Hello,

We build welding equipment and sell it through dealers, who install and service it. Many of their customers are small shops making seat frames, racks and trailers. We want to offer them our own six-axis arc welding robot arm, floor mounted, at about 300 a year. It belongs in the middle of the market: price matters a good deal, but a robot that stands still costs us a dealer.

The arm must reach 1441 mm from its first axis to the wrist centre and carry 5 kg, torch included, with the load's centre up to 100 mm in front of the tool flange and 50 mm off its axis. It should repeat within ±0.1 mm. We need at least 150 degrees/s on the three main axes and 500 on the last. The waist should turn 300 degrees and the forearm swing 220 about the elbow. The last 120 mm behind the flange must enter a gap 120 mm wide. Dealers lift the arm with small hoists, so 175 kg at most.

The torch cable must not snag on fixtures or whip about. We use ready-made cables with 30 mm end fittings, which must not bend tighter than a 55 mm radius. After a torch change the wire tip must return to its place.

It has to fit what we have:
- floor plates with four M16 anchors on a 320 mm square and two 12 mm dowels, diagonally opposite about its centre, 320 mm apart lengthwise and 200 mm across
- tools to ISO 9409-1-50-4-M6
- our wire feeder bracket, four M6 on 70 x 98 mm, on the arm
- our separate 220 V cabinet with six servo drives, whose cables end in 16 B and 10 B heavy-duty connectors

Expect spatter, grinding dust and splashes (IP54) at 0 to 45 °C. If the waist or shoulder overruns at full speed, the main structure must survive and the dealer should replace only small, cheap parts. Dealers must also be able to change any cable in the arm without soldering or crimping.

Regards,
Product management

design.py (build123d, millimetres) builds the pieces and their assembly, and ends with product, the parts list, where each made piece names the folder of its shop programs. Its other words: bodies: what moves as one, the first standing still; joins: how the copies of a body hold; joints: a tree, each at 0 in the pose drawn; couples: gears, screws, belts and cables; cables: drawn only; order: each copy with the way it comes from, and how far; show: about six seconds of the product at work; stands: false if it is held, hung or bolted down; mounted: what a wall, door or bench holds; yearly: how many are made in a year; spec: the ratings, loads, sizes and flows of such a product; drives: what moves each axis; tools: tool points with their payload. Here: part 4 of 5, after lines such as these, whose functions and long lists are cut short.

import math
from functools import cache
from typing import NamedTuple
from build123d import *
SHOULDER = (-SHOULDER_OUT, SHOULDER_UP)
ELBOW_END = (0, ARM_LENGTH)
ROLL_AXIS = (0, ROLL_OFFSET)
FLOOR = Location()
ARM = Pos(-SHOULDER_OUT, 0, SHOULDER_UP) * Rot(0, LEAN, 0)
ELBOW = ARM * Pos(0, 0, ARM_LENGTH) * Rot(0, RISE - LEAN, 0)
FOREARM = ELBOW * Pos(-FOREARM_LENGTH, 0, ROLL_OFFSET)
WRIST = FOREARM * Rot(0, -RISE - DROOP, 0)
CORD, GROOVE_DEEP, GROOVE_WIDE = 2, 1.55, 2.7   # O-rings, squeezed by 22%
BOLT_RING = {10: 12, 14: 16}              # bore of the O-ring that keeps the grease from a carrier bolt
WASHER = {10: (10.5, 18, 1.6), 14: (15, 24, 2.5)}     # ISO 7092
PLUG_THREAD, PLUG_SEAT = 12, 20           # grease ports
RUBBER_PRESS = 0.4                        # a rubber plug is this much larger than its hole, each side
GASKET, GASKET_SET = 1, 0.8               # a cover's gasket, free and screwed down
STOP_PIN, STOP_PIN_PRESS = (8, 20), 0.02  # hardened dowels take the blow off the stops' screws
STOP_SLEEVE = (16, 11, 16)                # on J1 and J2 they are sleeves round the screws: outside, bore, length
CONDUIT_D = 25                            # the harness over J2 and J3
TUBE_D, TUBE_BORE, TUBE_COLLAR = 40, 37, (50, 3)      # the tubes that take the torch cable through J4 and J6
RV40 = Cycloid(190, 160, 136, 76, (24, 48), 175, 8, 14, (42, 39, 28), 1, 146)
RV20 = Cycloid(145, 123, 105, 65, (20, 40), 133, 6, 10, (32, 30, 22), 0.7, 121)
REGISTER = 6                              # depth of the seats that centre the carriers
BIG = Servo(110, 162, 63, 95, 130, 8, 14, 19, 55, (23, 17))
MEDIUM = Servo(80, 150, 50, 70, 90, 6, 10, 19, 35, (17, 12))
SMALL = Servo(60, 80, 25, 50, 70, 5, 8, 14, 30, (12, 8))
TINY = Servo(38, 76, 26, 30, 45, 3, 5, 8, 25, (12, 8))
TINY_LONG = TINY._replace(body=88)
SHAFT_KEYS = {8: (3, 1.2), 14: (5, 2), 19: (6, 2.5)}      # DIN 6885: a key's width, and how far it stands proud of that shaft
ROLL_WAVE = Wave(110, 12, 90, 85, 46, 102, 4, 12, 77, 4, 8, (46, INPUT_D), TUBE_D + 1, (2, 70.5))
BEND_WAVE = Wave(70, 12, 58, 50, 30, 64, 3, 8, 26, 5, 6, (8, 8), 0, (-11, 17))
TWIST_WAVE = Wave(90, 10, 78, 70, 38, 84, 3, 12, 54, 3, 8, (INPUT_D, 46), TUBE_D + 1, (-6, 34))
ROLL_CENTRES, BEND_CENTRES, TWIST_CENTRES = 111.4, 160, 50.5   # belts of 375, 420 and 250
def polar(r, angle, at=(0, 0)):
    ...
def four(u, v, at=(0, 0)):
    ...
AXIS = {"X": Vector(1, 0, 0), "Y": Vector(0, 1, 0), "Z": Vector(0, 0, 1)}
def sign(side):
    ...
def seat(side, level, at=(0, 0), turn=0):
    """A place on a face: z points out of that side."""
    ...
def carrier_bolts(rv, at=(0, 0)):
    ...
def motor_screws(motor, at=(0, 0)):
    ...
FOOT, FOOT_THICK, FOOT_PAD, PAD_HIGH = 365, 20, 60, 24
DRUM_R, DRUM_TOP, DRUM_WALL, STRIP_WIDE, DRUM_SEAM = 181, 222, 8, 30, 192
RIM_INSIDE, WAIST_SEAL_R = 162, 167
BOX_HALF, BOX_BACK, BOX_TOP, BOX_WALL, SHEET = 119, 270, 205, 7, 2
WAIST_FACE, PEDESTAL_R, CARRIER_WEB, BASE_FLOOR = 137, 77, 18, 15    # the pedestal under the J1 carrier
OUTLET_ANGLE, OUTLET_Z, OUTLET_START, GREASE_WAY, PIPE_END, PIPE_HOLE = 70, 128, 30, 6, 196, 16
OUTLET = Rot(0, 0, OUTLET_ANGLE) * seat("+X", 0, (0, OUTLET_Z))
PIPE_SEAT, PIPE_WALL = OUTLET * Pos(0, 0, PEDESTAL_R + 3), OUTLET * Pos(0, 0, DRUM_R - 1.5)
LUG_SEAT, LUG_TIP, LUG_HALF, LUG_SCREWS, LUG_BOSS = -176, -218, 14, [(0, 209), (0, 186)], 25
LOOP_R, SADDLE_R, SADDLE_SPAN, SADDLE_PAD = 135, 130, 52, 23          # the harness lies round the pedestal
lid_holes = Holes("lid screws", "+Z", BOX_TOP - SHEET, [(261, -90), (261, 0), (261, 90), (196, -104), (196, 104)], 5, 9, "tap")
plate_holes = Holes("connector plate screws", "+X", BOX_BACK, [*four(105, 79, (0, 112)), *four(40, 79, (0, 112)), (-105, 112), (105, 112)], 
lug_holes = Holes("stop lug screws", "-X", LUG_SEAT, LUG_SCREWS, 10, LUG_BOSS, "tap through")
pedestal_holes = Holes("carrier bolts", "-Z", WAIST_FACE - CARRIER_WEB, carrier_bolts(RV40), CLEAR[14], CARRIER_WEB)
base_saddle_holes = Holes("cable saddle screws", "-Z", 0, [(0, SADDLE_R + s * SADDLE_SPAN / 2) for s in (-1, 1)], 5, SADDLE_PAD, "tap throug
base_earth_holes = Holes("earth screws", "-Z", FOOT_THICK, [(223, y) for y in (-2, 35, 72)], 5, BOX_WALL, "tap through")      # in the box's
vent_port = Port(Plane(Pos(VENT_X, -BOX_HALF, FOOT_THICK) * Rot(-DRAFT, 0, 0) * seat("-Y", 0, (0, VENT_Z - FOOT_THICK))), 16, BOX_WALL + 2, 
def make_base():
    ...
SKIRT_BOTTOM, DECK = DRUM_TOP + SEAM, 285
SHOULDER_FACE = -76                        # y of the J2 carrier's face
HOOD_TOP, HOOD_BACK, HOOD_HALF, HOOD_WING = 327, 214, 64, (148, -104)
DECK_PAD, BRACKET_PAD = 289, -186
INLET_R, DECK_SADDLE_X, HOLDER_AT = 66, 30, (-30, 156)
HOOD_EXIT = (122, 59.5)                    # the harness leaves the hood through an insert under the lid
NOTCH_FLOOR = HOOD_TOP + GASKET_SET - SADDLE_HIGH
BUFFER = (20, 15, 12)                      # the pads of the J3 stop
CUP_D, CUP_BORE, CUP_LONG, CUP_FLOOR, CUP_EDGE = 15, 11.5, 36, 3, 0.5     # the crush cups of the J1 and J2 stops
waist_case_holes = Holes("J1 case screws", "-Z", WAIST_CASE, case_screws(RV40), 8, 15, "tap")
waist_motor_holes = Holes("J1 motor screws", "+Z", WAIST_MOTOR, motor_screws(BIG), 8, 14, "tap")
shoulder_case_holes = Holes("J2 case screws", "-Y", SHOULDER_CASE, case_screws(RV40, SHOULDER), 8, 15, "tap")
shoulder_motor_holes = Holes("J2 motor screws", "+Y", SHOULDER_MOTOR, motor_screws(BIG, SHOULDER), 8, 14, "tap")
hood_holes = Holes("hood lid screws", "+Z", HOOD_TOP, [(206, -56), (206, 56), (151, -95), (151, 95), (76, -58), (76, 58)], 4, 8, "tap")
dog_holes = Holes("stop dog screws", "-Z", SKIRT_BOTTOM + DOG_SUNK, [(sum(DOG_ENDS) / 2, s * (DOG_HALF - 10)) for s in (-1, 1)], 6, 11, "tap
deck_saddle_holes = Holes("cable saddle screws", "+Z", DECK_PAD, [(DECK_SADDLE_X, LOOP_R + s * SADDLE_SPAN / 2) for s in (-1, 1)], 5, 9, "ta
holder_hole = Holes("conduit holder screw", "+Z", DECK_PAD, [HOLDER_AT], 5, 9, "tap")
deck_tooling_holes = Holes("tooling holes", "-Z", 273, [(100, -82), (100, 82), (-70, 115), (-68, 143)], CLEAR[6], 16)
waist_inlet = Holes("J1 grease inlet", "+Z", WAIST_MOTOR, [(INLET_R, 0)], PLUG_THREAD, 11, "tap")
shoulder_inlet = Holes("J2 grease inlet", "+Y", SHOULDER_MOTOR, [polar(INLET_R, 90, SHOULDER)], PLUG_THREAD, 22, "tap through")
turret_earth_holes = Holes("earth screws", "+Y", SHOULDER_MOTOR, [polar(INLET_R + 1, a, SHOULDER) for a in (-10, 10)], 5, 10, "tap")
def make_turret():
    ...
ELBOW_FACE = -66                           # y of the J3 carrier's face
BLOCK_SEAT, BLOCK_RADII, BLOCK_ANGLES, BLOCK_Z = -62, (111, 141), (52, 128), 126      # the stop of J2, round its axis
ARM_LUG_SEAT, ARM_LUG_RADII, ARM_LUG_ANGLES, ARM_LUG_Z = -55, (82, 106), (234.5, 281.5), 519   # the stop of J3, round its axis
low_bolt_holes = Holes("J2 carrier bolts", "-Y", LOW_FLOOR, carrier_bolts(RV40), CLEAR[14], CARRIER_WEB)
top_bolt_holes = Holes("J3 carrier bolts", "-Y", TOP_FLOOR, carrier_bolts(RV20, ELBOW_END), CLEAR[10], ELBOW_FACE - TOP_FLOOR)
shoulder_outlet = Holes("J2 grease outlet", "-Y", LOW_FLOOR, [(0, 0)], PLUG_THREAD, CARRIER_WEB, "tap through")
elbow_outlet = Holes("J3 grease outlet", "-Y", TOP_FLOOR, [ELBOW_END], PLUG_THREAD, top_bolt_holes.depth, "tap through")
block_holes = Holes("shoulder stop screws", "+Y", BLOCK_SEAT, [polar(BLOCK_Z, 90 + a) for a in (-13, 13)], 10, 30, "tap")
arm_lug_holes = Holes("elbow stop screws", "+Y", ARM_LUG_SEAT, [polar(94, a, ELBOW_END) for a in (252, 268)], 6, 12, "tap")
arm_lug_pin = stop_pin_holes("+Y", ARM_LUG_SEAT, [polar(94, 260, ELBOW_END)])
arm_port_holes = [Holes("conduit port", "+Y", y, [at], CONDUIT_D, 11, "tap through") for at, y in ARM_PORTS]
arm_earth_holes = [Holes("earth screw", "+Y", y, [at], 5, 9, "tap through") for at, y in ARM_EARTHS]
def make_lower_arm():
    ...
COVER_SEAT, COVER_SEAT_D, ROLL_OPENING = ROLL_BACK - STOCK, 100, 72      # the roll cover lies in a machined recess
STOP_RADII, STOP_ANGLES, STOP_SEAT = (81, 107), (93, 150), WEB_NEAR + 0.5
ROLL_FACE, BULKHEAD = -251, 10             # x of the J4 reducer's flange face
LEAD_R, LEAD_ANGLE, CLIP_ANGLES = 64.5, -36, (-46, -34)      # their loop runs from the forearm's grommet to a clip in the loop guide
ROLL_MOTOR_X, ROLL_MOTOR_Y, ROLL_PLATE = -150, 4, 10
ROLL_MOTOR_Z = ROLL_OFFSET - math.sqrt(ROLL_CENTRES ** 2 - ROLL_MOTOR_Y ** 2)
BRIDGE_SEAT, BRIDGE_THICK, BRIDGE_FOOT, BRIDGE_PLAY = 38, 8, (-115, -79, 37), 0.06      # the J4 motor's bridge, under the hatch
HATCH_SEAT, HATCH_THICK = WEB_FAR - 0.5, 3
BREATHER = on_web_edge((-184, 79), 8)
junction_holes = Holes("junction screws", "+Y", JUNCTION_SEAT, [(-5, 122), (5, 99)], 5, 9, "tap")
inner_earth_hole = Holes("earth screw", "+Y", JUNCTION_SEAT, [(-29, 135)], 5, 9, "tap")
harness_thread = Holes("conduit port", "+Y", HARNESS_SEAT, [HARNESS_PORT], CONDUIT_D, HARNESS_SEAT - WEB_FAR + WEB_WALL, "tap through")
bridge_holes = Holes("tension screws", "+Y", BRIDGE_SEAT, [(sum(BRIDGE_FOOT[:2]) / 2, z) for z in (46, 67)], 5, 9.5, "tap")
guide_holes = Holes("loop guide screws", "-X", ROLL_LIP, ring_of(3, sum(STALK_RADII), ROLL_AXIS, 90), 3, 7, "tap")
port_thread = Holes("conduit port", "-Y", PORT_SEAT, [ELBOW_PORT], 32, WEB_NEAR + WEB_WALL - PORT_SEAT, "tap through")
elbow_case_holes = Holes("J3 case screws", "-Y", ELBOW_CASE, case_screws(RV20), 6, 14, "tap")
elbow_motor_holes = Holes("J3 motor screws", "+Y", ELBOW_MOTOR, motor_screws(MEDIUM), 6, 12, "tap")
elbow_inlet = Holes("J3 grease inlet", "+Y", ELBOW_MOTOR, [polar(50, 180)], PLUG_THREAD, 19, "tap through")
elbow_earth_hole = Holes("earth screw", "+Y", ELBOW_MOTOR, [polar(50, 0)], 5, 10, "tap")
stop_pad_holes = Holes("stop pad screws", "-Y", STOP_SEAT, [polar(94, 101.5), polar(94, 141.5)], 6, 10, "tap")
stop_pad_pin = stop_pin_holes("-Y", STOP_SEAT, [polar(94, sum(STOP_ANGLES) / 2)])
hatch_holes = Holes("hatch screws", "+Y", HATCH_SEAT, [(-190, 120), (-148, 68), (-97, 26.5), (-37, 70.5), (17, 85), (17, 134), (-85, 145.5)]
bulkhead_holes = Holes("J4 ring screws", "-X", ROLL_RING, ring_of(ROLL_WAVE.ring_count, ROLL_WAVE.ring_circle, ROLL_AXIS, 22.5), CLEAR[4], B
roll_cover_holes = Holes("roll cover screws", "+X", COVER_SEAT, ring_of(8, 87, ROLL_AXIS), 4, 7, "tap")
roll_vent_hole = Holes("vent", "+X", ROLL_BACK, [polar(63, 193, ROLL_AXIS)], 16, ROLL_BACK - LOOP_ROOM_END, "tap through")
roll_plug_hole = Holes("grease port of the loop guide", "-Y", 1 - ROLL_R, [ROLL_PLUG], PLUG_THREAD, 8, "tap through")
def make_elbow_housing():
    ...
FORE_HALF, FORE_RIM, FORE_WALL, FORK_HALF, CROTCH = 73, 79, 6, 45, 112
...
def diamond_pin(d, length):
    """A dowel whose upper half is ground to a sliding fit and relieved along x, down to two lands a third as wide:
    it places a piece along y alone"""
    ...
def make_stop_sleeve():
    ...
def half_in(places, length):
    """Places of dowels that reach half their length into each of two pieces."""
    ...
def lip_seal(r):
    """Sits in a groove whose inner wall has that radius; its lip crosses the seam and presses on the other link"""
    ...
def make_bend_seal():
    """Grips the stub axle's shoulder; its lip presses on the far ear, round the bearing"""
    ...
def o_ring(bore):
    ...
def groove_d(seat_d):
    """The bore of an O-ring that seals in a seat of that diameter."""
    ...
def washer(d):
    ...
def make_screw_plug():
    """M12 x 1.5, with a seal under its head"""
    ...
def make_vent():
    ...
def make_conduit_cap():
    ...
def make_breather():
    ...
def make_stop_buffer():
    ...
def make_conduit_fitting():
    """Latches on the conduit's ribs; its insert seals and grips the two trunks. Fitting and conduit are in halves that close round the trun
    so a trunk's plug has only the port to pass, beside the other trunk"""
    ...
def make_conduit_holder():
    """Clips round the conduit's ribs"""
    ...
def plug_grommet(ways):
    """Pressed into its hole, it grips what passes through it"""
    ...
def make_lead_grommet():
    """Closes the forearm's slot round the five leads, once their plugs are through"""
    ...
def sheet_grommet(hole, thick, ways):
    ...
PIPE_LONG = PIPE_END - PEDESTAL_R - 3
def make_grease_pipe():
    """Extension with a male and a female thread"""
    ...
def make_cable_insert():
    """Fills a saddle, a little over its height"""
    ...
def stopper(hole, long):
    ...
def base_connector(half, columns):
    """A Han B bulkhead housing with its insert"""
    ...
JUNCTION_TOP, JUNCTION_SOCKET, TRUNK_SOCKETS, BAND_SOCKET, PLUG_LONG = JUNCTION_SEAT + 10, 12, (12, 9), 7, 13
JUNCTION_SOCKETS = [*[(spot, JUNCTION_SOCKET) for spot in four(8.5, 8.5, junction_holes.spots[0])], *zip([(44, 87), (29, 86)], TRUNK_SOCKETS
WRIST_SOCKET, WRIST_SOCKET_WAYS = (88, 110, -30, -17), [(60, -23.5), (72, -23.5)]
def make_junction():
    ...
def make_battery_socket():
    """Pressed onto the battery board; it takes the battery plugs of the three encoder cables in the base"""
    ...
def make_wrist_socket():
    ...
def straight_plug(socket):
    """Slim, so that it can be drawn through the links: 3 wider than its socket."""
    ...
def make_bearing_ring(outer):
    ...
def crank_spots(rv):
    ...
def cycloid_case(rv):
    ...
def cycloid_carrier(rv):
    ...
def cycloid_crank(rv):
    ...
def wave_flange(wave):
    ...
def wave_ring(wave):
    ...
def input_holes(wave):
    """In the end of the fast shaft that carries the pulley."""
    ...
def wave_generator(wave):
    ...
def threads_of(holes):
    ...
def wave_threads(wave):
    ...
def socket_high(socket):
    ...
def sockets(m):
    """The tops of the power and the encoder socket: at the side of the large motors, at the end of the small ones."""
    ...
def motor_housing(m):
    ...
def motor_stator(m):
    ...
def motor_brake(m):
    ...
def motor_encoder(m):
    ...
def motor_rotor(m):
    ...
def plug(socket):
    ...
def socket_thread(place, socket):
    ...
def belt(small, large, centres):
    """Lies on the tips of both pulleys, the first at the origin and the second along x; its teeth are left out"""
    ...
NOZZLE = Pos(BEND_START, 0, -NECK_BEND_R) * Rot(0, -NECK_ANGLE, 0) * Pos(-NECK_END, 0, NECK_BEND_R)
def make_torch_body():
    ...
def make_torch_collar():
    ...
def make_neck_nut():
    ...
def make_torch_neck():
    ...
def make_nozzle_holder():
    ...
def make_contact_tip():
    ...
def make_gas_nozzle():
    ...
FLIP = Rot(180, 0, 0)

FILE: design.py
# Cycloidal joints: the carrier's place, the case's place, and the reducer's size.
CARRIERS = [seat("+Z", WAIST_FACE), ARM * seat("+Y", SHOULDER_FACE), ARM * seat("+Y", ELBOW_FACE, ELBOW_END)]
CASES = [seat("+Z", WAIST_FACE), seat("+Y", SHOULDER_FACE, SHOULDER), ELBOW * seat("+Y", ELBOW_FACE)]
REDUCERS = [RV40, RV40, RV20]
ROLL_UNIT = ELBOW * seat("+X", ROLL_FACE, ROLL_AXIS)
BEND_UNIT = FOREARM * seat("+Y", BEND_FACE, turn=-BELT_SLOPE)      # the belt runs between the heads of its flange screws
TWIST_UNIT = WRIST * seat("-X", TWIST_FACE)
ROLL_INPUT = ROLL_UNIT * Rot(0, 0, 180)
ROLL_MOUNT = ELBOW * seat("+X", ROLL_MOTOR_X, (ROLL_MOTOR_Y, ROLL_MOTOR_Z))
SERVOS = [BIG, BIG, MEDIUM, SMALL, TINY, TINY_LONG]
MOTORS = [*[case * Pos(0, 0, rv.motor_at) * Rot(0, 0, turn) for case, rv, turn in zip(CASES, REDUCERS, (90, 180, -90))],
          ROLL_MOUNT,
          FOREARM * seat("+Y", -POCKET_FLOOR, BEND_MOTOR, -BELT_SLOPE),
          WRIST * seat("+X", TWIST_FLOOR, (0, TWIST_CENTRES), 90)]
ROTORS = [carrier * Pos(0, 0, rv.motor_at) for carrier, rv in zip(CARRIERS, REDUCERS)] + MOTORS[3:]
CRANKS = [[carrier * Pos(*spot) for spot in crank_spots(rv)] for carrier, rv in zip(CARRIERS, REDUCERS)]
PLUG_TURNS = [(-45, -30), (-90, -125), (-90, -45), (0, 0), (0, 0), (210, 225)]
PLUGS = [[motor * socket * Rot(0, 0, turn) for socket, turn in zip(sockets(m), turns)] for motor, m, turns in zip(MOTORS, SERVOS, PLUG_TURNS)]

# Belt stages: the motor's pulley and the reducer's; their rims lie on opposite sides of the belt.
MOTOR_PULLEYS = [motor * Pos(0, 0, z) * FLIP
                 for motor, z in zip(MOTORS[3:], (ROLL_BELT_X - ROLL_MOTOR_X, BEND_BELT_Y + POCKET_FLOOR, TWIST_BELT_X - TWIST_FLOOR))]
INPUT_PULLEYS = [ROLL_INPUT * Pos(0, 0, ROLL_BELT_X - ROLL_FACE), BEND_UNIT * Pos(0, 0, BEND_BELT_Y - BEND_FACE),
                 TWIST_UNIT * Pos(0, 0, TWIST_FACE - TWIST_BELT_X) * FLIP]
BELTS = [Plane(a.position, x_dir=b.position - a.position, z_dir=Plane(a).z_dir).location for a, b in zip(MOTOR_PULLEYS, INPUT_PULLEYS)]

REAR_PLATE = seat("+X", BOX_BACK + GASKET_SET)
BOARD = REAR_PLATE * Pos(*BOARD_AT, SHEET - STANDOFF_LONG) * Rot(0, 180, 0)      # its cells lie under the box lid
BATTERY_SOCKET = BOARD * Pos(0, BOARD_PLUG, BOARD_THICK)
BATTERY_TOPS = [Pos(u, 0, BATTERY_HIGH + socket_high(BAND_SOCKET)) for u in BATTERY_WAYS]
SADDLES = [Pos(at) * Rot(0, 0, 90) for at in ((0, SADDLE_R, SADDLE_PAD), (DECK_SADDLE_X, LOOP_R, DECK_PAD))]
INSERTS = [*SADDLES, Pos(*HOOD_EXIT, NOTCH_FLOOR)]
DOG = seat("-Z", dog_holes.level)
SHOULDER_STOP = ARM * seat("-Y", BLOCK_SEAT)
ELBOW_LUG = ARM * seat("-Y", ARM_LUG_SEAT, ELBOW_END)


def on(frame, holes, grip=0):
    return [frame * place for place in holes.places(grip)]


CUPS = [*[DOG * place for place in DOG_CUPS], *[SHOULDER_STOP * place for place in BLOCK_CUPS]]
BUFFERS = [ELBOW_LUG * place for place in on_ends(ARM_LUG_ANGLES, BUFFER[2], (sum(ARM_LUG_RADII) / 2, BUFFER[1] / 2 - ARM_LUG_HIGH))]
STOP_SLEEVES = [*lug_holes.places(), *on(ARM, block_holes)]

STOP_PINS = [*on(ARM, arm_lug_pin), *on(ELBOW, stop_pad_pin)]
FITTINGS = [on(link, holes)[0] * Rot(0, 0, turn)
            for link, holes, turn in zip((ARM, ARM, ELBOW), (*arm_port_holes, harness_thread), (165, 180, 140))]
LEAD_GROMMET = FOREARM * seat("+X", FORE_BACK, polar(LEAD_R, LEAD_ANGLE), LEAD_ANGLE + 90)
HATCH_GROMMET = ELBOW * seat("+Y", HATCH_SEAT + GASKET_SET, HATCH_HOLE_AT)
ROLL_COVER = ELBOW * seat("+X", COVER_SEAT + GASKET_SET)
SOCKET_TOPS = [seat("+Y", JUNCTION_TOP + socket_high(socket), spot) for spot, socket in JUNCTION_SOCKETS]
FAR_POCKET, SPOOL = FOREARM * Rot(0, -BELT_SLOPE, 0), WRIST * SPOOL_TURN
BAND_SOCKET_TOPS = [seat("-X", WRIST_SOCKET[0] - socket_high(BAND_SOCKET), spot) for spot in WRIST_SOCKET_WAYS]
SCREW_PLUGS = [*waist_inlet.places(), OUTLET * Pos(0, 0, PIPE_END), *shoulder_inlet.places(), *on(ARM, shoulder_outlet),
               *on(ELBOW, elbow_inlet), *on(ARM, elbow_outlet), *on(ELBOW, roll_plug_hole)]
VENTS = [vent_port.mouth.location, *on(ELBOW, roll_vent_hole)]
DECK_PLUGS = [Pos(*spot, DECK) for spot in deck_tooling_holes.spots]
BOLT_RINGS = [[carrier * Pos(*spot, -GROOVE_DEEP / 2) for spot in carrier_bolts(rv)] for carrier, rv in zip(CARRIERS, REDUCERS)]
TOOL_FLANGE = WRIST * seat("-X", TWIST_RING)
FAR_BEARING = WRIST * seat("+Y", EAR_BOSS - BEARING[2])


END_WASHER_AT = INPUT_PULLEYS[1] * Pos(0, 0, BEND_PULLEY.floor) * FLIP


def set_screws(place, p, length):
    """One bears on the key, the other on the shaft."""
    return [place * holes._replace(level=p.bore / 2 + proud + length).places()[0] for holes, proud in zip(p.holes, (SHAFT_KEYS[p.bore][1], 0))]


def turned_by(places, *angles):
    return [place * Rot(0, 0, angle) for place, angle in zip(places, angles)]


def span(flange):
    return flange[1] - flange[0]


EARTHS = {  # name: thread, length, the body it moves with, places of the terminals
    "Earth stud": (6, 20, "base", turned_by([REAR_PLATE * Pos(*EARTH_STUD) * FLIP], -90)),
    "Base earth screw": (5, 8, "base", turned_by([seat("+Z", FOOT_THICK + BOX_WALL, spot) for spot in base_earth_holes.spots], 180, 0, 0)),
    "Turret earth screw": (5, 10, "turret", turned_by(turret_earth_holes.places(), 90, -90)),
    "Arm earth screw": (5, 10, "lower arm", turned_by([on(ARM, holes)[0] for holes in arm_earth_holes], 90, 90)),
    "Elbow earth screw": (5, 10, "elbow", turned_by(on(ELBOW, elbow_earth_hole), 90)),
    "Inner earth screw": (5, 8, "elbow", turned_by(on(ELBOW, inner_earth_hole), 180)),
    "Forearm earth screw": (4, 8, "forearm", turned_by(on(FOREARM, forearm_earth_holes), -30 - BELT_SLOPE, 90 - BELT_SLOPE)),
    "Wrist earth screw": (4, 8, "wrist", turned_by(on(WRIST, wrist_earth_hole), -45)),
}
TERMINALS = {d: [(name, place) for name, (size, *_, places) in EARTHS.items() if size == d for place in places] for d in TOOTHED}

CAP, BUTTON, GRUB, EARTHING = "ISO4762", "ISO7380", "ISO4026", "earth"
# Cap screws are class 12.9. All but the cover and earth screws are set with threadlocker, which is not drawn
# On the A356-T6 links they are tightened to 205 MPa or less under head or washer: M14 130, M10 55, M5 6.5 and M4 3.5 N m.
# Friction then holds 2200 N m on J2, 950 on J3 and 210 on J4; on J5 it holds 45 at the least, and the diamond pin 120 more.
SCREWS = {  # name: standard, thread, length, the body it moves with, places
    "Waist carrier bolt": (CAP, 14, 40, "base", pedestal_holes.places()),
    "Lid screw": (BUTTON, 5, 10, "base", lid_holes.places(GASKET_SET + SHEET)),
    "Rear plate screw": (BUTTON, 5, 10, "base", plate_holes.places(GASKET_SET + SHEET)),
    "Connector screw": (CAP, 4, 10, "base", [REAR_PLATE * Pos(*spot, SHEET + 4) for spot in CONNECTOR_SCREWS]),
    "Board screw": (BUTTON, 3, 6, "base", [BOARD * Pos(*spot, BOARD_THICK) for spot in four(*BOARD_HOLES)]),
    "Base saddle screw": (CAP, 5, 12, "base", [seat("+Z", SADDLE_PAD + SHEET, spot) for spot in base_saddle_holes.spots]),
    "Stop lug screw": (CAP, 10, 40, "base", lug_holes.places(LUG_GRIP)),
    "Waist case screw": (CAP, 8, 35, "turret", waist_case_holes.places(span(RV40.flange))),
    "Waist motor screw": (CAP, 8, 25, "turret", waist_motor_holes.places(BIG.flange)),
    "Shoulder case screw": (CAP, 8, 35, "turret", shoulder_case_holes.places(span(RV40.flange))),
    "Shoulder motor screw": (CAP, 8, 25, "turret", shoulder_motor_holes.places(BIG.flange)),
    "Hood screw": (BUTTON, 4, 8, "turret", hood_holes.places(GASKET_SET + SHEET)),
    "Stop dog screw": (CAP, 6, 14, "turret", dog_holes.places(DOG_GRIP)),
    "Waist cup screw": (BUTTON, 4, 8, "turret", [place * Pos(0, 0, CUP_FLOOR) for place in CUPS[:2]]),
    "Deck saddle screw": (CAP, 5, 10, "turret", deck_saddle_holes.places(SHEET)),
    "Holder screw": (BUTTON, 5, 10, "turret", holder_hole.places(3)),
    "Waist pinion screw": (CAP, 5, 100, "waist rotor", [CARRIERS[0] * seat("-Z", PINION_START)]),
    "Shoulder pinion screw": (CAP, 5, 100, "shoulder rotor", [CARRIERS[1] * seat("-Z", PINION_START)]),
    "Elbow pinion screw": (CAP, 5, 90, "elbow rotor", [CARRIERS[2] * seat("-Z", PINION_START)]),
    "Shoulder carrier bolt": (CAP, 14, 40, "lower arm", on(ARM, low_bolt_holes, WASHER[RV40.bolt][2])),
    "Elbow carrier bolt": (CAP, 10, 50, "lower arm", on(ARM, top_bolt_holes, WASHER[RV20.bolt][2])),
    "Shoulder stop screw": (CAP, 10, 45, "lower arm", on(ARM, block_holes, BLOCK_GRIP)),
    "Shoulder cup screw": (BUTTON, 4, 8, "lower arm", [place * Pos(0, 0, CUP_FLOOR) for place in CUPS[2:]]),
    "Elbow lug screw": (CAP, 6, 20, "lower arm", on(ARM, arm_lug_holes, SMALL_GRIP)),
    "Elbow case screw": (CAP, 6, 30, "elbow", on(ELBOW, elbow_case_holes, span(RV20.flange))),
    "Elbow motor screw": (CAP, 6, 20, "elbow", on(ELBOW, elbow_motor_holes, MEDIUM.flange)),
    "Stop pad screw": (CAP, 6, 18, "elbow", on(ELBOW, stop_pad_holes, SMALL_GRIP)),
    "Junction screw": (CAP, 5, 10, "elbow", on(ELBOW, junction_holes, 4)),
    "Loop guide screw": (BUTTON, 3, 8, "elbow", on(ELBOW, guide_holes, CHUTE_FLANGE)),
    "Roll ring screw": (CAP, 4, 18, "elbow", [place * Pos(0, 0, -BULKHEAD) * FLIP for place in on(ELBOW, bulkhead_holes)]),
    "Roll motor screw": (CAP, 5, 16, "elbow", on(ROLL_MOUNT, roll_motor_holes, SMALL.flange)),
    "Roll bridge screw": (BUTTON, 5, 16, "elbow", on(ELBOW, bridge_screw_holes)),
    "Roll tension screw": (BUTTON, 5, 16, "elbow", on(ELBOW, bridge_holes, BRIDGE_THICK)),
    "Hatch screw": (BUTTON, 4, 10, "elbow", on(ELBOW, hatch_holes, GASKET_SET + HATCH_THICK)),
    "Roll cover screw": (CAP, 4, 8, "elbow", on(ELBOW, roll_cover_holes, GASKET_SET + SHEET)),
    "Roll motor set screw": (GRUB, 4, 5, "roll rotor", set_screws(MOTOR_PULLEYS[0], ROLL_MOTOR_PULLEY, 5)),
    "Roll pulley screw": (CAP, 3, 18, "roll input", on(INPUT_PULLEYS[0], *ROLL_PULLEY.holes)),
    "Roll flange screw": (CAP, 4, 20, "forearm", on(FOREARM, roll_flange_holes, ROLL_WAVE.flange)),
    "Bend flange screw": (CAP, 3, 18, "forearm", on(FOREARM, bend_flange_holes, BEND_WAVE.flange)),
    "Bend motor screw": (CAP, 3, 10, "forearm", [MOTORS[4] * Pos(*spot, TINY.flange) for spot in motor_screws(TINY)]),
    "Bend tension screw": (CAP, 4, 12, "forearm", on(FOREARM, bend_plate_holes, PLATE_THICK)),
    "Axle screw": (BUTTON, 4, 10, "forearm", on(FOREARM, axle_holes, AXLE_FLANGE[1])),
    "Band screw": (BUTTON, 3, 10, "forearm", on(FOREARM, band_holes, 3)),
    "Near cover screw": (BUTTON, 3, 10, "forearm", on(FOREARM, cover_holes[0], GASKET_SET + COVER_THICK)),
    "Far cover screw": (BUTTON, 3, 10, "forearm", on(FOREARM, cover_holes[1], GASKET_SET + COVER_THICK)),
    "Bend motor set screw": (GRUB, 3, 4, "bend rotor", set_screws(MOTOR_PULLEYS[1], WRIST_PULLEY, 4)),
    "Bend pulley screw": (BUTTON, 3, 10, "bend input", [END_WASHER_AT * Pos(0, 0, END_WASHER[2])]),
    "Bend ring screw": (CAP, 5, 16, "wrist", [place * Pos(0, 0, -ear_holes.depth) * FLIP for place in on(WRIST, ear_holes)]),
    "Twist flange screw": (CAP, 3, 16, "wrist", on(WRIST, twist_flange_holes, TWIST_WAVE.flange)),
    "Twist motor screw": (CAP, 3, 10, "wrist", [MOTORS[5] * Pos(*spot, TINY.flange) for spot in motor_screws(TINY)]),
    "Twist tension screw": (CAP, 4, 12, "wrist", on(WRIST, twist_plate_holes, PLATE_THICK)),
    "Wrist cap screw": (CAP, 3, 10, "wrist", on(WRIST, cap_holes, CAP_PLATE)),
    "Nose screw": (CAP, 3, 35, "wrist", on(WRIST, nose_holes, TWIST_FACE - HEAD_FRONT + CAP_GRIP)),
    "Tail screw": (BUTTON, 3, 8, "wrist", on(WRIST, tail_holes, GUIDE_WALL)),
    "Spool screw": (BUTTON, 3, 6, "wrist", [SPOOL * seat("+Y", SPOOL_FOOT + 2, SPOOL_SCREW)]),
    "Wrist plug": (BUTTON, 6, 5, "wrist", on(WRIST, head_plug_hole)),
    "Twist motor set screw": (GRUB, 3, 4, "twist rotor", set_screws(MOTOR_PULLEYS[2], WRIST_PULLEY, 4)),
    "Twist pulley screw": (CAP, 3, 18, "twist input", on(INPUT_PULLEYS[2], *TWIST_PULLEY.holes)),
    "Tool flange screw": (CAP, 3, 16, "tool", [TOOL_FLANGE * Pos(*spot, FLANGE_GRIP) for spot in twist_ring_spots]),
    "Tool screw": (CAP, 6, 14, "tool", on(TOOL_FLANGE, tool_holes, MOUNT_WEB)),
    "Slide screw": (CAP, 5, 12, "tool", on(TOOL, tongue_holes, SLIDE_GRIP)),
    "Clamp foot screw": (CAP, 5, 12, "tool", on(TOOL, clamp_foot_holes, SLIDE_GRIP)),
    "Pinch screw": (CAP, 4, 18, "tool", on(TOOL, pinch_holes, CLAMP_EAR[1] + SLIT / 2)),
    **{name: (EARTHING, d, length, link, [place * Pos(0, 0, TERMINAL) for place in places]) for name, (d, length, link, places) in EARTHS.items()},
}
O_RINGS = {  # name: bore, places
    "Main carrier O-ring": (groove_d(RV40.output_d), [at * Pos(0, 0, REGISTER / 2) for at in CARRIERS[:2]]),
    "Main case O-ring": (groove_d(RV40.pilot_d), [at * Pos(0, 0, RV40.flange[1] + 6) for at in CASES[:2]]),
    "Main motor O-ring": (BIG.pilot_d + 2, [at * Pos(0, 0, GROOVE_DEEP / 2) for at in MOTORS[:2]]),
    "Main bolt O-ring": (BOLT_RING[RV40.bolt], BOLT_RINGS[0] + BOLT_RINGS[1]),
    "Elbow bolt O-ring": (BOLT_RING[RV20.bolt], BOLT_RINGS[2]),
    "Elbow carrier O-ring": (groove_d(RV20.output_d), [CARRIERS[2] * Pos(0, 0, REGISTER / 2)]),
    "Elbow case O-ring": (groove_d(RV20.pilot_d), [CASES[2] * Pos(0, 0, RV20.flange[1] + 6)]),
    "Elbow motor O-ring": (MEDIUM.pilot_d + 2, [MOTORS[2] * Pos(0, 0, GROOVE_DEEP / 2)]),
}


def each(places, part):
    return [place * part for place in places]


def screws(name):
    standard, d, length, _, places = SCREWS[name]
    return each(places, earth_screw(d, length) if standard == EARTHING else screw(standard, d, length))


def terminals(d):
    return each([place for _, place in TERMINALS[d]], terminal(d))


def o_rings(name):
    bore, places = O_RINGS[name]
    return each(places, o_ring(bore))


if __name__ == "__main__":
    assembly = Compound(children=[
        FLOOR * make_base(),  # Base-1
        Pos(0, 0, lid_holes.level + GASKET_SET) * make_box_lid(),  # Box lid-1
        Pos(0, 0, lid_holes.level) * make_box_lid_gasket(),  # Box lid gasket-1
        seat("+X", BOX_BACK) * make_connector_gasket(),  # Connector gasket-1
        REAR_PLATE * make_connector_plate(),  # Connector plate-1
        REAR_PLATE * Pos(*CONNECTORS[0], SHEET) * base_connector(CONNECTOR_HALVES[0], 10),  # Base connector-1
        REAR_PLATE * Pos(*CONNECTORS[1], SHEET) * base_connector(CONNECTOR_HALVES[1], 8),  # Signal connector-1
        *each([REAR_PLATE * Pos(*spot) * FLIP for spot in CONNECTOR_SCREWS], make_clinch_nut()),  # Clinch nut
        *each([REAR_PLATE * Pos(*spot, SHEET) * FLIP for spot in four(*BOARD_HOLES, BOARD_AT)], make_standoff()),  # Standoff
        BOARD * make_battery_board(),  # Battery board-1
        BATTERY_SOCKET * make_battery_socket(),  # Battery socket-1
        *each([BATTERY_SOCKET * place for place in BATTERY_TOPS], straight_plug(BAND_SOCKET)),  # Battery plug
        REAR_PLATE * Pos(*EARTH_STUD, SHEET) * make_nut(),  # Earth nut-1
        *terminals(6),  # Stud terminal
        *terminals(5),  # Ring terminal
        *terminals(4),  # Flat terminal
        *each(VENTS, make_vent()),  # Vent
        *each(SADDLES, make_cable_saddle()),  # Cable saddle
        *each(INSERTS, make_cable_insert()),  # Cable insert
        Pos(*HOLDER_AT, DECK_PAD) * make_conduit_holder(),  # Conduit holder-1
        PIPE_SEAT * make_grease_pipe(),  # Grease pipe-1
        PIPE_WALL * plug_grommet([((0, 0), PLUG_THREAD - RUBBER_PRESS)]),  # Pipe grommet-1
        Pos(0, 0, DRUM_TOP) * lip_seal(WAIST_SEAL_R),  # Waist seal-1
        *each(DECK_PLUGS, stopper(deck_tooling_holes.d, 9)),  # Deck plug
        Pos(LUG_SEAT, 0, 0) * make_waist_stop_lug(),  # Waist stop lug-1
        FLOOR * make_turret(),  # Turret-1
        Pos(0, 0, HOOD_TOP + GASKET_SET) * make_hood_lid(),  # Hood lid-1
        Pos(0, 0, HOOD_TOP) * make_hood_gasket(),  # Hood gasket-1
        DOG * make_waist_stop_dog(),  # Waist stop dog-1
        *each(CASES[:2], cycloid_case(RV40)),  # Main reducer case
        *each(CARRIERS[:2], cycloid_carrier(RV40)),  # Main reducer carrier
        *each(CRANKS[0] + CRANKS[1], cycloid_crank(RV40)),  # Main reducer crank
        *each(CARRIERS[:2], make_large_pinion()),  # Large pinion
        *each(MOTORS[:2], motor_housing(BIG)),  # Main motor
        *each(MOTORS[:2], motor_stator(BIG)),  # Main motor stator
        *each(MOTORS[:2], motor_brake(BIG)),  # Main motor brake
        *each(MOTORS[:2], motor_encoder(BIG)),  # Main motor encoder
        *each(ROTORS[:2], motor_rotor(BIG)),  # Main motor rotor
        *each([places[0] for places in PLUGS[:2]], plug(BIG.sockets[0])),  # M23 plug
        *each([places[1] for places in PLUGS[:2]], plug(BIG.sockets[1])),  # M17 encoder plug
        ARM * make_lower_arm(),  # Lower arm-1
        SHOULDER_STOP * make_shoulder_stop(),  # Shoulder stop-1
        ELBOW_LUG * make_elbow_stop_lug(),  # Elbow stop lug-1
        *each(CUPS, make_crush_cup()),  # Crush cup
        *each(half_in(STOP_SLEEVES, STOP_SLEEVE[2]), make_stop_sleeve()),  # Stop sleeve
        *each(BUFFERS, make_stop_buffer()),  # Stop buffer
        *each(half_in(STOP_PINS, STOP_PIN[1]), dowel(*STOP_PIN)),  # Stop dowel
        *each(FITTINGS, make_conduit_fitting()),  # Conduit fitting
        HATCH_GROMMET * sheet_grommet(HATCH_HOLE, HATCH_THICK, [((u, 0), 6) for u in HATCH_WAYS]),  # Elbow grommet-1
        LEAD_GROMMET * make_lead_grommet(),  # Lead grommet-1
        *each(SCREW_PLUGS, make_screw_plug()),  # Screw plug
        *each(on(ARM, low_bolt_holes), washer(RV40.bolt)),  # Shoulder washer
        *each(on(ARM, top_bolt_holes), washer(RV20.bolt)),  # Elbow washer
        ELBOW * make_elbow_housing(),  # Elbow housing-1
        ELBOW * seat("-Y", STOP_SEAT) * make_elbow_stop_pad(),  # Elbow stop pad-1
        ELBOW * port_thread.places()[0] * make_conduit_cap(),  # Conduit cap-1
        ELBOW * BREATHER.location * make_breather(),  # Breather-1
        ELBOW * make_junction(),  # Junction-1
        *each([ELBOW * place for place in SOCKET_TOPS[:4]], straight_plug(JUNCTION_SOCKET)),  # Junction plug
        ELBOW * SOCKET_TOPS[4] * straight_plug(TRUNK_SOCKETS[0]),  # Power trunk plug-1
        ELBOW * SOCKET_TOPS[5] * straight_plug(TRUNK_SOCKETS[1]),  # Signal trunk plug-1
        ELBOW * Pos(0, *ROLL_AXIS) * make_loop_guide(),  # Loop guide-1
        CASES[2] * cycloid_case(RV20),  # Elbow reducer case-1
        CARRIERS[2] * cycloid_carrier(RV20),  # Elbow reducer carrier-1
        *each(CRANKS[2], cycloid_crank(RV20)),  # Elbow reducer crank
        CARRIERS[2] * make_small_pinion(),  # Small pinion-1
        MOTORS[2] * motor_housing(MEDIUM),  # Elbow motor-1
        MOTORS[2] * motor_stator(MEDIUM),  # Elbow motor stator-1
        MOTORS[2] * motor_brake(MEDIUM),  # Elbow motor brake-1
        MOTORS[2] * motor_encoder(MEDIUM),  # Elbow motor encoder-1
        ROTORS[2] * motor_rotor(MEDIUM),  # Elbow motor rotor-1
        PLUGS[2][0] * plug(MEDIUM.sockets[0]),  # M17 plug-1
        PLUGS[2][1] * plug(MEDIUM.sockets[1]),  # M12 encoder plug-1
        ELBOW * seat("-Y", HATCH_SEAT + GASKET_SET + HATCH_THICK) * make_roll_motor_hatch(),  # Roll motor hatch-1
        ELBOW * seat("-Y", HATCH_SEAT + GASKET) * make_hatch_gasket(),  # Hatch gasket-1
        ELBOW * make_roll_motor_bridge(),  # Roll motor bridge-1
        ROLL_MOUNT * make_roll_motor_plate(),  # Roll motor plate-1
        MOTORS[3] * motor_housing(SMALL),  # Roll motor-1
        MOTORS[3] * motor_stator(SMALL),  # Roll motor stator-1
        MOTORS[3] * motor_brake(SMALL),  # Roll motor brake-1
        MOTORS[3] * motor_encoder(SMALL),  # Roll motor encoder-1
        ROTORS[3] * motor_rotor(SMALL),  # Roll motor rotor-1
        *each([places[0] for places in PLUGS[3:]], plug(SMALL.sockets[0])),  # M12 plug
        *each([places[1] for places in PLUGS[3:]], plug(SMALL.sockets[1])),  # Small plug
        MOTOR_PULLEYS[0] * make_roll_motor_pulley(),  # Roll motor pulley-1
        INPUT_PULLEYS[0] * make_roll_pulley(),  # Roll pulley-1
        BELTS[0] * belt(ROLL_MOTOR_PULLEY, ROLL_PULLEY, ROLL_CENTRES),  # Roll belt-1
        ROLL_UNIT * wave_flange(ROLL_WAVE),  # Roll reducer flange-1
        ROLL_UNIT * wave_ring(ROLL_WAVE),  # Roll reducer ring-1
        ROLL_INPUT * wave_generator(ROLL_WAVE),  # Roll wave generator-1
        ROLL_COVER * make_roll_cover(),  # Roll cover-1
        ELBOW * seat("+X", COVER_SEAT) * make_roll_gasket(),  # Roll gasket-1

        ROLL_COVER * Pos(ROLL_AXIS) * sheet_grommet(TORCH_CABLE_HOLE, SHEET, [((0, 0), TUBE_D - 2 * RUBBER_PRESS)]),  # Membrane grommet-1
        FOREARM * make_forearm(),  # Forearm-1
        ROLL_UNIT * make_guide_tube(),  # Guide tube-1
        FOREARM * seat("+X", FORE_BACK) * lip_seal(ROLL_SEAL_R),  # Roll seal-1
        *each([FOREARM * seat("-Y", y) for y in (-FORE_RIM - GASKET_SET, FORE_RIM + GASKET_SET + COVER_THICK)], make_forearm_cover()),  # Forearm cover
        *each([FOREARM * seat("-Y", y) for y in (-FORE_RIM, FORE_RIM + GASKET)], make_forearm_gasket()),  # Forearm gasket
        FOREARM * seat("+Y", POCKET_FLOOR, BEND_ZERO) * stopper(BEND_ZERO_D, POCKET_FLOOR - FORK_HALF),  # Pin hole stopper-1
        *each([at * Pos(0, 0, -PLATE_THICK) for at in MOTORS[4:]], make_wrist_motor_plate()),  # Wrist motor plate
        MOTORS[4] * motor_housing(TINY),  # Wrist motor-1
        MOTORS[4] * motor_stator(TINY),  # Wrist motor stator-1
        MOTORS[4] * motor_brake(TINY),  # Wrist motor brake-1
        MOTORS[4] * motor_encoder(TINY),  # Wrist motor encoder-1
        ROTORS[4] * motor_rotor(TINY),  # Wrist motor rotor-1
        MOTORS[5] * motor_housing(TINY_LONG),  # Twist motor-1
        MOTORS[5] * motor_stator(TINY_LONG),  # Twist motor stator-1
        MOTORS[5] * motor_brake(TINY_LONG),  # Twist motor brake-1
        MOTORS[5] * motor_encoder(TINY_LONG),  # Twist motor encoder-1
        ROTORS[5] * motor_rotor(TINY_LONG),  # Twist motor rotor-1
        *each(MOTOR_PULLEYS[1:], make_wrist_pulley()),  # Wrist pulley
        INPUT_PULLEYS[1] * make_bend_pulley(),  # Bend pulley-1
        END_WASHER_AT * ring(*END_WASHER[:2], 0, END_WASHER[2]),  # End washer-1
        BELTS[1] * belt(WRIST_PULLEY, BEND_PULLEY, BEND_CENTRES),  # Bend belt-1
        BEND_UNIT * wave_flange(BEND_WAVE),  # Bend reducer flange-1
        WRIST * seat("+Y", BEND_FACE) * wave_ring(BEND_WAVE),  # Bend reducer ring-1
        BEND_UNIT * wave_generator(BEND_WAVE),  # Bend wave generator-1
        FOREARM * seat("+Y", POCKET_FLOOR) * make_stub_axle(),  # Stub axle-1
        FOREARM * seat("+Y", EAR_BOSS) * make_bend_seal(),  # Bend seal-1
        *each(half_in(turned_by(on(WRIST, bend_dowel_hole), 90), BEND_DOWEL[1]), diamond_pin(*BEND_DOWEL)),  # Bend dowel
        FAR_POCKET * make_band_clamp(),  # Band clamp-1
        FAR_POCKET * make_wrist_socket(),  # Wrist socket-1
        *each([FAR_POCKET * place for place in BAND_SOCKET_TOPS], straight_plug(BAND_SOCKET)),  # Band plug
        SPOOL * make_lead_spool(),  # Lead spool-1
        SPOOL * seat("+Y", SPOOL_FOOT, SPOOL_SCREW) * ring(3, INSERT[0], -INSERT[1], 0),  # Spool insert-1
        FAR_BEARING * make_bearing_ring(False),  # Bearing inner ring-1
        FAR_BEARING * make_bearing_ring(True),  # Bearing outer ring-1
        WRIST * make_wrist_body(),  # Wrist body-1
        WRIST * Pos(HEAD_FRONT, 0, 0) * make_wrist_cap(),  # Wrist cap-1
        *each(half_in(on(WRIST, cap_dowel_hole), DOWEL_LONG), dowel(RING_DOWEL, DOWEL_LONG)),  # Cap dowel
        WRIST * make_tail_cover(),  # Tail cover-1
        TWIST_UNIT * make_twist_liner(),  # Twist liner-1
        INPUT_PULLEYS[2] * make_twist_pulley(),  # Twist pulley-1
        BELTS[2] * belt(WRIST_PULLEY, TWIST_PULLEY, TWIST_CENTRES),  # Twist belt-1
        TWIST_UNIT * wave_flange(TWIST_WAVE),  # Twist reducer flange-1
        TWIST_UNIT * wave_ring(TWIST_WAVE),  # Twist reducer ring-1
        TWIST_UNIT * wave_generator(TWIST_WAVE),  # Twist wave generator-1
        TOOL_FLANGE * make_tool_flange(),  # Tool flange-1
        TOOL_FLANGE * Pos(*TOOL_DOWEL_AT, FLANGE_HIGH - DOWEL_LONG / 2) * dowel(TOOL_DOWEL, DOWEL_LONG),  # Tool dowel-1
        TOOL_FLANGE * Pos(*RING_DOWEL_AT, DOWEL_LONG / 2) * Rot(180, 0, 0) * diamond_pin(RING_DOWEL, DOWEL_LONG),  # Ring dowel-1
        *each(half_in([TOOL * place for place, _ in SLIDE_PINS], SLIDE_PIN[1]), dowel(*SLIDE_PIN)),  # Slide dowel
        *each(half_in([TOOL * place for _, place in SLIDE_PINS], SLIDE_PIN[1]), diamond_pin(*SLIDE_PIN)),  # Slide diamond pin
        TOOL * Pos(*key_pin_hole.spots[0], -KEY_TIP - KEY_PIN[1]) * dowel(*KEY_PIN),  # Key pin-1
        TOOL * make_torch_mount(),  # Torch mount-1
        TOOL * make_torch_slide(),  # Torch slide-1
        TOOL * make_torch_clamp(),  # Torch clamp-1
        TOOL * make_torch_body(),  # Torch body-1
        TOOL * make_torch_collar(),  # Torch collar-1
        TOOL * make_neck_nut(),  # Neck nut-1
        TOOL * make_torch_neck(),  # Torch neck-1
        TOOL * NOZZLE * make_nozzle_holder(),  # Nozzle holder-1
        TOOL * NOZZLE * make_contact_tip(),  # Contact tip-1
        TOOL * NOZZLE * make_gas_nozzle(),  # Gas nozzle-1
        *o_rings("Main carrier O-ring"),  # Main carrier O-ring
        *o_rings("Main case O-ring"),  # Main case O-ring
        *o_rings("Main motor O-ring"),  # Main motor O-ring
        *o_rings("Main bolt O-ring"),  # Main bolt O-ring
        *o_rings("Elbow bolt O-ring"),  # Elbow bolt O-ring
        *o_rings("Elbow carrier O-ring"),  # Elbow carrier O-ring
        *o_rings("Elbow case O-ring"),  # Elbow case O-ring
        *o_rings("Elbow motor O-ring"),  # Elbow motor O-ring
        *screws("Waist carrier bolt"),  # Waist carrier bolt
        *screws("Lid screw"),  # Lid screw
        *screws("Rear plate screw"),  # Rear plate screw
        *screws("Connector screw"),  # Connector screw
        *screws("Board screw"),  # Board screw
        *screws("Earth stud"),  # Earth stud
        *screws("Base earth screw"),  # Base earth screw
        *screws("Base saddle screw"),  # Base saddle screw
        *screws("Stop lug screw"),  # Stop lug screw
        *screws("Waist case screw"),  # Waist case screw
        *screws("Waist motor screw"),  # Waist motor screw
        *screws("Shoulder case screw"),  # Shoulder case screw
        *screws("Shoulder motor screw"),  # Shoulder motor screw
        *screws("Hood screw"),  # Hood screw
        *screws("Stop dog screw"),  # Stop dog screw
        *screws("Waist cup screw"),  # Waist cup screw
        *screws("Deck saddle screw"),  # Deck saddle screw
        *screws("Holder screw"),  # Holder screw
        *screws("Turret earth screw"),  # Turret earth screw
        *screws("Arm earth screw"),  # Arm earth screw
        *screws("Elbow earth screw"),  # Elbow earth screw
        *screws("Inner earth screw"),  # Inner earth screw
        *screws("Forearm earth screw"),  # Forearm earth screw
        *screws("Wrist earth screw"),  # Wrist earth screw
        *screws("Waist pinion screw"),  # Waist pinion screw
        *screws("Shoulder pinion screw"),  # Shoulder pinion screw
        *screws("Elbow pinion screw"),  # Elbow pinion screw
        *screws("Shoulder carrier bolt"),  # Shoulder carrier bolt
        *screws("Elbow carrier bolt"),  # Elbow carrier bolt
        *screws("Shoulder stop screw"),  # Shoulder stop screw
        *screws("Shoulder cup screw"),  # Shoulder cup screw
        *screws("Elbow lug screw"),  # Elbow lug screw
        *screws("Elbow case screw"),  # Elbow case screw
        *screws("Elbow motor screw"),  # Elbow motor screw
        *screws("Stop pad screw"),  # Stop pad screw
        *screws("Junction screw"),  # Junction screw
        *screws("Loop guide screw"),  # Loop guide screw
        *screws("Roll ring screw"),  # Roll ring screw
        *screws("Roll motor screw"),  # Roll motor screw
        *screws("Roll bridge screw"),  # Roll bridge screw
        *screws("Roll tension screw"),  # Roll tension screw
        *screws("Hatch screw"),  # Hatch screw
        *screws("Roll cover screw"),  # Roll cover screw
        *screws("Roll motor set screw"),  # Roll motor set screw
        *screws("Roll pulley screw"),  # Roll pulley screw
        *screws("Roll flange screw"),  # Roll flange screw
        *screws("Bend flange screw"),  # Bend flange screw
        *screws("Bend motor screw"),  # Bend motor screw
        *screws("Bend tension screw"),  # Bend tension screw
        *screws("Axle screw"),  # Axle screw
        *screws("Band screw"),  # Band screw
        *screws("Near cover screw"),  # Near cover screw
        *screws("Far cover screw"),  # Far cover screw
        *screws("Bend motor set screw"),  # Bend motor set screw
        *screws("Bend pulley screw"),  # Bend pulley screw
        *screws("Bend ring screw"),  # Bend ring screw
        *screws("Twist flange screw"),  # Twist flange screw
        *screws("Twist motor screw"),  # Twist motor screw
        *screws("Twist tension screw"),  # Twist tension screw
        *screws("Wrist cap screw"),  # Wrist cap screw
        *screws("Nose screw"),  # Nose screw
        *screws("Tail screw"),  # Tail screw
        *screws("Spool screw"),  # Spool screw
        *screws("Wrist plug"),  # Wrist plug
        *screws("Twist motor set screw"),  # Twist motor set screw
        *screws("Twist pulley screw"),  # Twist pulley screw
        *screws("Tool flange screw"),  # Tool flange screw
        *screws("Tool screw"),  # Tool screw
        *screws("Slide screw"),  # Slide screw
        *screws("Clamp foot screw"),  # Clamp foot screw
        *screws("Pinch screw"),  # Pinch screw
    ])


# ================================================================ the product
def xyz(frame, *at):
    return [round(v, 3) for v in (frame * Pos(*at)).position]


def way(frame, side="+Z"):
    """A direction of a frame, seen from the floor."""
    return [round(v, 6) for v in (frame * Pos(AXIS[side[1]] * sign(side))).position - frame.position]


def copies(name, *numbers):
    return [f"{name}-{k}" for k in numbers or (1,)]


def first(*names):
    return [f"{name}-1" for name in names]


def screw_copies(name):
    return copies(name, *range(1, len(SCREWS[name][4]) + 1))


def made(name, material, finish):
    return {name: {"folder": name.lower().replace(" ", "_"), "material": material, "finish": finish}}


def bought(name, what, finish, grams=None, **more):
    return {name: {"bought": what, "finish": finish, **({"grams": grams} if grams else {}), **more}}


WHITE, BLUE, BLACK, ANODISED = "#eeeeec paint", "#2260b4 paint", "#1b1b1c paint", "#1b1b1c anodised aluminium"
# The A356 links are bought from the foundry heat treated to T6, and machined afterwards.
A356, ALUMINIUM, SHEET_STEEL, STEEL = "aluminium A356", "aluminium 6061-T6", "steel DC01", "steel C45"
STRONG_ALUMINIUM, HARD_ANODISED, PLASTIC = "aluminium 7075-T6", "#45443f anodised aluminium", "white plastic"
TORCH = "MIG robot torch 350 A, air cooled, 30 degree neck"
DIAMOND_PIN = "hardened and ground diamond locating pin {} x {}, round shank m6, head f7"
SEALED_BEARING = "sealed ball bearing 6805-2RS C3, {} x {} x {}".format(*BEARING)


def servo_pieces(name, m, what, grams):
    end_thread = {"threads": [thread(PINION_SCREW, (0, 0, -m.shaft), (0, 0, 19 - m.shaft))]} if m.large else {}
    return {**bought(name, what, BLACK, round(0.45 * grams), threads=[socket_thread(*pair) for pair in zip(sockets(m), m.sockets)]),
            **bought(name + " stator", what, "copper", round(0.24 * grams)),
            **bought(name + " rotor", what, "steel", round(0.18 * grams), **end_thread),
            **bought(name + " brake", what, "zinc steel", round(0.11 * grams)),
            **bought(name + " encoder", what, "green plastic", round(0.02 * grams))}


def cycloid_pieces(name, rv, what, grams):
    bolts = [thread(rv.bolt, (*spot, 0), (*spot, 2 * rv.bolt)) for spot in carrier_bolts(rv)]
    return {**bought(name + " case", what, "blackened steel", round(0.44 * grams)),
            **bought(name + " carrier", what, "steel", round(0.48 * grams), threads=bolts),
            **bought(name + " crank", what, "steel", round(0.04 * grams))}


def wave_pieces(name, wave, what, grams):
    return {**bought(name + " reducer flange", what, "steel", grams[0]),
            **bought(name + " reducer ring", what, "blackened steel", grams[1], threads=wave_threads(wave)),
            **bought(name + " wave generator", what, "steel", grams[2], threads=threads_of(input_holes(wave)))}


def plug_piece(name, socket, what, grams):
    inside = thread(socket, (0, 0, 0.5 - socket_high(socket)), (0, 0, 0), pitch=1)
    return bought(name, f"keyed servo plug, {what}", "#1b1b1c plastic", grams, threads=[inside])


def screw_piece(name, standard, d, length):
    if standard != EARTHING:
        return {name: {"bought": f"{standard} M{d}x{length}", "finish": "zinc steel"}}
    return bought(name, f"earth screw M{d} x {length} with captive toothed lock washer DIN 6798 A", "zinc steel", round(0.008 * d * d * (length + 2 * d)),
                  threads=[thread(d, (0, 0, 0), (0, 0, TOOTHED[d][1] - length), True)])


pieces = {
    **made("Base", "cast iron", WHITE), **made("Turret", "ductile iron", WHITE),
    **made("Lower arm", A356, WHITE), **made("Elbow housing", A356, WHITE), **made("Forearm", A356, WHITE), **made("Wrist body", A356, WHITE),
    **made("Box lid", SHEET_STEEL, WHITE), **made("Connector plate", SHEET_STEEL, WHITE), **made("Hood lid", SHEET_STEEL, WHITE),
    **made("Roll cover", SHEET_STEEL, WHITE), **made("Roll motor hatch", SHEET_STEEL, WHITE), **made("Tail cover", "PA12", WHITE),
    **made("Forearm cover", "aluminium 5052-H32", BLUE), **made("Wrist cap", ALUMINIUM, WHITE),
    **made("Wrist motor plate", ALUMINIUM, "aluminium"), **made("Cable saddle", SHEET_STEEL, "zinc steel"),
    **{name: piece for cover in ("Box lid", "Connector", "Hood", "Roll", "Hatch", "Forearm")
       for name, piece in made(f"{cover} gasket", "rubber NBR", "black rubber").items()},
    **made("Battery board", "FR4", "green plastic"),
    **made("Waist stop lug", STEEL, WHITE), **made("Waist stop dog", STEEL, "blackened steel"), **made("Shoulder stop", STEEL, WHITE),
    **made("Elbow stop pad", ALUMINIUM, WHITE), **made("Elbow stop lug", STEEL, WHITE),
    **made("Large pinion", "case-hardening steel 16MnCr5", "steel"), **made("Small pinion", "case-hardening steel 16MnCr5", "steel"),
    **made("Wrist pulley", ALUMINIUM, "aluminium"), **made("Roll motor pulley", ALUMINIUM, "aluminium"),
    **made("Roll pulley", ALUMINIUM, "aluminium"),
    **made("Twist pulley", ALUMINIUM, "aluminium"), **made("Roll motor plate", ALUMINIUM, "aluminium"),
    **made("Bend pulley", ALUMINIUM, "aluminium"), **made("Roll motor bridge", ALUMINIUM, "aluminium"),
    **made("Guide tube", ALUMINIUM, HARD_ANODISED), **made("Twist liner", ALUMINIUM, HARD_ANODISED),
    **made("Stub axle", STEEL, "blackened steel"), **made("Tool flange", STEEL, "blackened steel"),
    **made("Torch mount", STRONG_ALUMINIUM, ANODISED), **made("Torch slide", STRONG_ALUMINIUM, ANODISED),
    **made("Torch clamp", ALUMINIUM, ANODISED), **made("Crush cup", "mild steel S235", "zinc steel"),
    **made("Loop guide", "acetal (POM)", PLASTIC), **made("Lead spool", "PA12", PLASTIC), **made("Band clamp", "PA12", PLASTIC),
    **servo_pieces("Main motor", BIG, "AC servo motor 110 frame, 1.8 kW 220 V, 6 N m, 4000 rpm, 24 V brake, absolute encoder, shaft seal", 7600),
    **servo_pieces("Elbow motor", MEDIUM, "AC servo motor 80 frame, 750 W 220 V, 2.4 N m, 4000 rpm, 24 V brake, absolute encoder, shaft seal", 3500),
    **servo_pieces("Roll motor", SMALL, "AC servo motor 60 frame, 200 W 220 V, 0.64 N m, 6000 rpm, 24 V brake, absolute encoder", 1350),
    **servo_pieces("Wrist motor", TINY, "AC servo motor 38 frame, 100 W 220 V, 0.32 N m, 6000 rpm, 24 V brake, absolute encoder", 680),
    **servo_pieces("Twist motor", TINY_LONG, "AC servo motor 38 frame, 150 W 220 V, 0.48 N m, 6000 rpm, 24 V brake, absolute encoder", 780),
    **cycloid_pieces("Main reducer", RV40, "cycloidal reducer RV-40E-121", 9300),
    **cycloid_pieces("Elbow reducer", RV20, "cycloidal reducer RV-20E-121", 4700),
    **wave_pieces("Roll", ROLL_WAVE, "strain wave reducer size 25, large hollow shaft 41 in shielded bearings, ratio 50", (820, 620, 600)),
    **wave_pieces("Bend", BEND_WAVE, "strain wave reducer size 20, flat, ratio 100", (370, 210, 70)),
    **wave_pieces("Twist", TWIST_WAVE, "strain wave reducer size 25, slim, large hollow shaft 41 in shielded bearings, ratio 30", (430, 300, 300)),
    **plug_piece("M23 plug", BIG.sockets[0], "angled, M23 power, 630 V 28 A", 90),
    **plug_piece("M17 plug", MEDIUM.sockets[0], "angled, M17 power, 630 V 14 A", 50),
    **plug_piece("M12 plug", SMALL.sockets[0], "angled, M12 power, 630 V 8 A", 20),
    **plug_piece("M17 encoder plug", BIG.sockets[1], "angled, M17 signal, 60 V 3 A", 45),
    **plug_piece("M12 encoder plug", MEDIUM.sockets[1], "angled, M12 signal, 30 V 2 A", 18),
    **plug_piece("Small plug", SMALL.sockets[1], "angled, 6 poles signal, 30 V 1.5 A", 8),
    **plug_piece("Junction plug", JUNCTION_SOCKET, "straight, M12, each with its own coding, 630 V 8 A", 12),
    **plug_piece("Power trunk plug", TRUNK_SOCKETS[0], "straight, 15 across, 18 poles, 250 V 5.5 A", 25),
    **plug_piece("Signal trunk plug", TRUNK_SOCKETS[1], "straight, 12 across, 14 poles, 30 V 3 A", 14),
    **plug_piece("Band plug", BAND_SOCKET, "straight, 10 across, 6 poles, each with its own coding, 250 V 3 A", 6),
    **plug_piece("Battery plug", BAND_SOCKET, "straight, 10 across, 2 poles, 30 V 1 A", 5),
    **bought("Battery socket", "press-fit board socket with 3 keyed ways of 2 poles, 30 V 1 A", PLASTIC, 3, material="PA6",
             threads=[socket_thread(place, BAND_SOCKET) for place in BATTERY_TOPS]),
    **bought("Roll belt", "toothed belt HTD 375-5M-9", "black rubber", 14, material="rubber"),
    **bought("Bend belt", "toothed belt HTD 420-5M-9", "black rubber", 15, material="rubber"),
    **bought("Twist belt", "toothed belt HTD 250-5M-9", "black rubber", 9, material="rubber"),
    **bought("Bearing inner ring", SEALED_BEARING, "steel", 7), **bought("Bearing outer ring", SEALED_BEARING, "steel", 15),
    "Clinch nut": {"bought": "CLINCH M4"}, "Standoff": {"bought": f"STANDOFF M3x{STANDOFF_LONG}"}, "Earth nut": {"bought": "ISO7040 M6"},
    "Tool dowel": {"bought": f"ISO2338 {TOOL_DOWEL}x{DOWEL_LONG}"}, **bought("Ring dowel", DIAMOND_PIN.format(RING_DOWEL, DOWEL_LONG), "steel", 0.5),
    "Slide dowel": {"bought": "ISO2338 {}x{}".format(*SLIDE_PIN)}, "Key pin": {"bought": "ISO2338 {}x{}".format(*KEY_PIN)},
    "Cap dowel": {"bought": f"ISO2338 {RING_DOWEL}x{DOWEL_LONG}"},
    **bought("Bend dowel", DIAMOND_PIN.format(*BEND_DOWEL), "steel", 2), **bought("Slide diamond pin", DIAMOND_PIN.format(*SLIDE_PIN), "steel", 1),
    "Spool insert": {"bought": f"INSERT M3x{INSERT[1]}"},
    **bought("End washer", "shaft end washer {} x {} x {}".format(*END_WASHER), "blackened steel", 1),
    **bought("Stud terminal", "ring terminal M6, angled, 4 mm2", "copper", 2), **bought("Ring terminal", "ring terminal M5, angled, 2.5 to 4 mm2", "copper", 2),
    **bought("Flat terminal", "ring terminal M4, 2.5 mm2", "copper", 1),
    **bought("Stop sleeve", "hardened dowel sleeve {} x {} x {}".format(*STOP_SLEEVE), "steel", 13),
    **bought("Stop dowel", "hardened dowel pin ISO 8734 {} x {}".format(*STOP_PIN), "steel", 8),
    **bought("Base connector", "bulkhead connector Han 16 B, modular: 6 contacts 690 V 40 A, 32 contacts 500 V 16 A", "grey paint", 280),
    **bought("Signal connector", "bulkhead connector Han 10 B, 32 contacts, 250 V 10 A", "grey paint", 200),
    **bought("Junction", "moulded harness junction with 6 keyed sockets, 630 V 16 A", "orange plastic", 70, material="PA6",
             threads=[socket_thread(place, socket) for place, (_, socket) in zip(SOCKET_TOPS, JUNCTION_SOCKETS)]),
    **bought("Wrist socket", "moulded harness end with 2 keyed sockets, 250 V 3 A", "orange plastic", 14, material="PA6",
             threads=[socket_thread(place, BAND_SOCKET) for place in BAND_SOCKET_TOPS]),
    **bought("Conduit fitting", "split conduit fitting M25 x 1.5 with sealing cable grip", "#1b1b1c plastic", 22, material="PA6",
             threads=[thread(CONDUIT_D, (0, 0, 0), (0, 0, -8), True)]),
    **bought("Conduit holder", "conduit clamp 25", "#1b1b1c plastic", 12, material="PA6"),
    **bought("Grease pipe", "grease extension M12 x 1.5", "zinc steel", 85,
             threads=[thread(PLUG_THREAD, (0, 0, 0), (0, 0, -8), True), thread(PLUG_THREAD, (0, 0, PIPE_LONG), (0, 0, PIPE_LONG - 12))]),
    **bought("Waist seal", f"axial lip seal {2 * WAIST_SEAL_R}", "black rubber", 25, material="rubber NBR"),
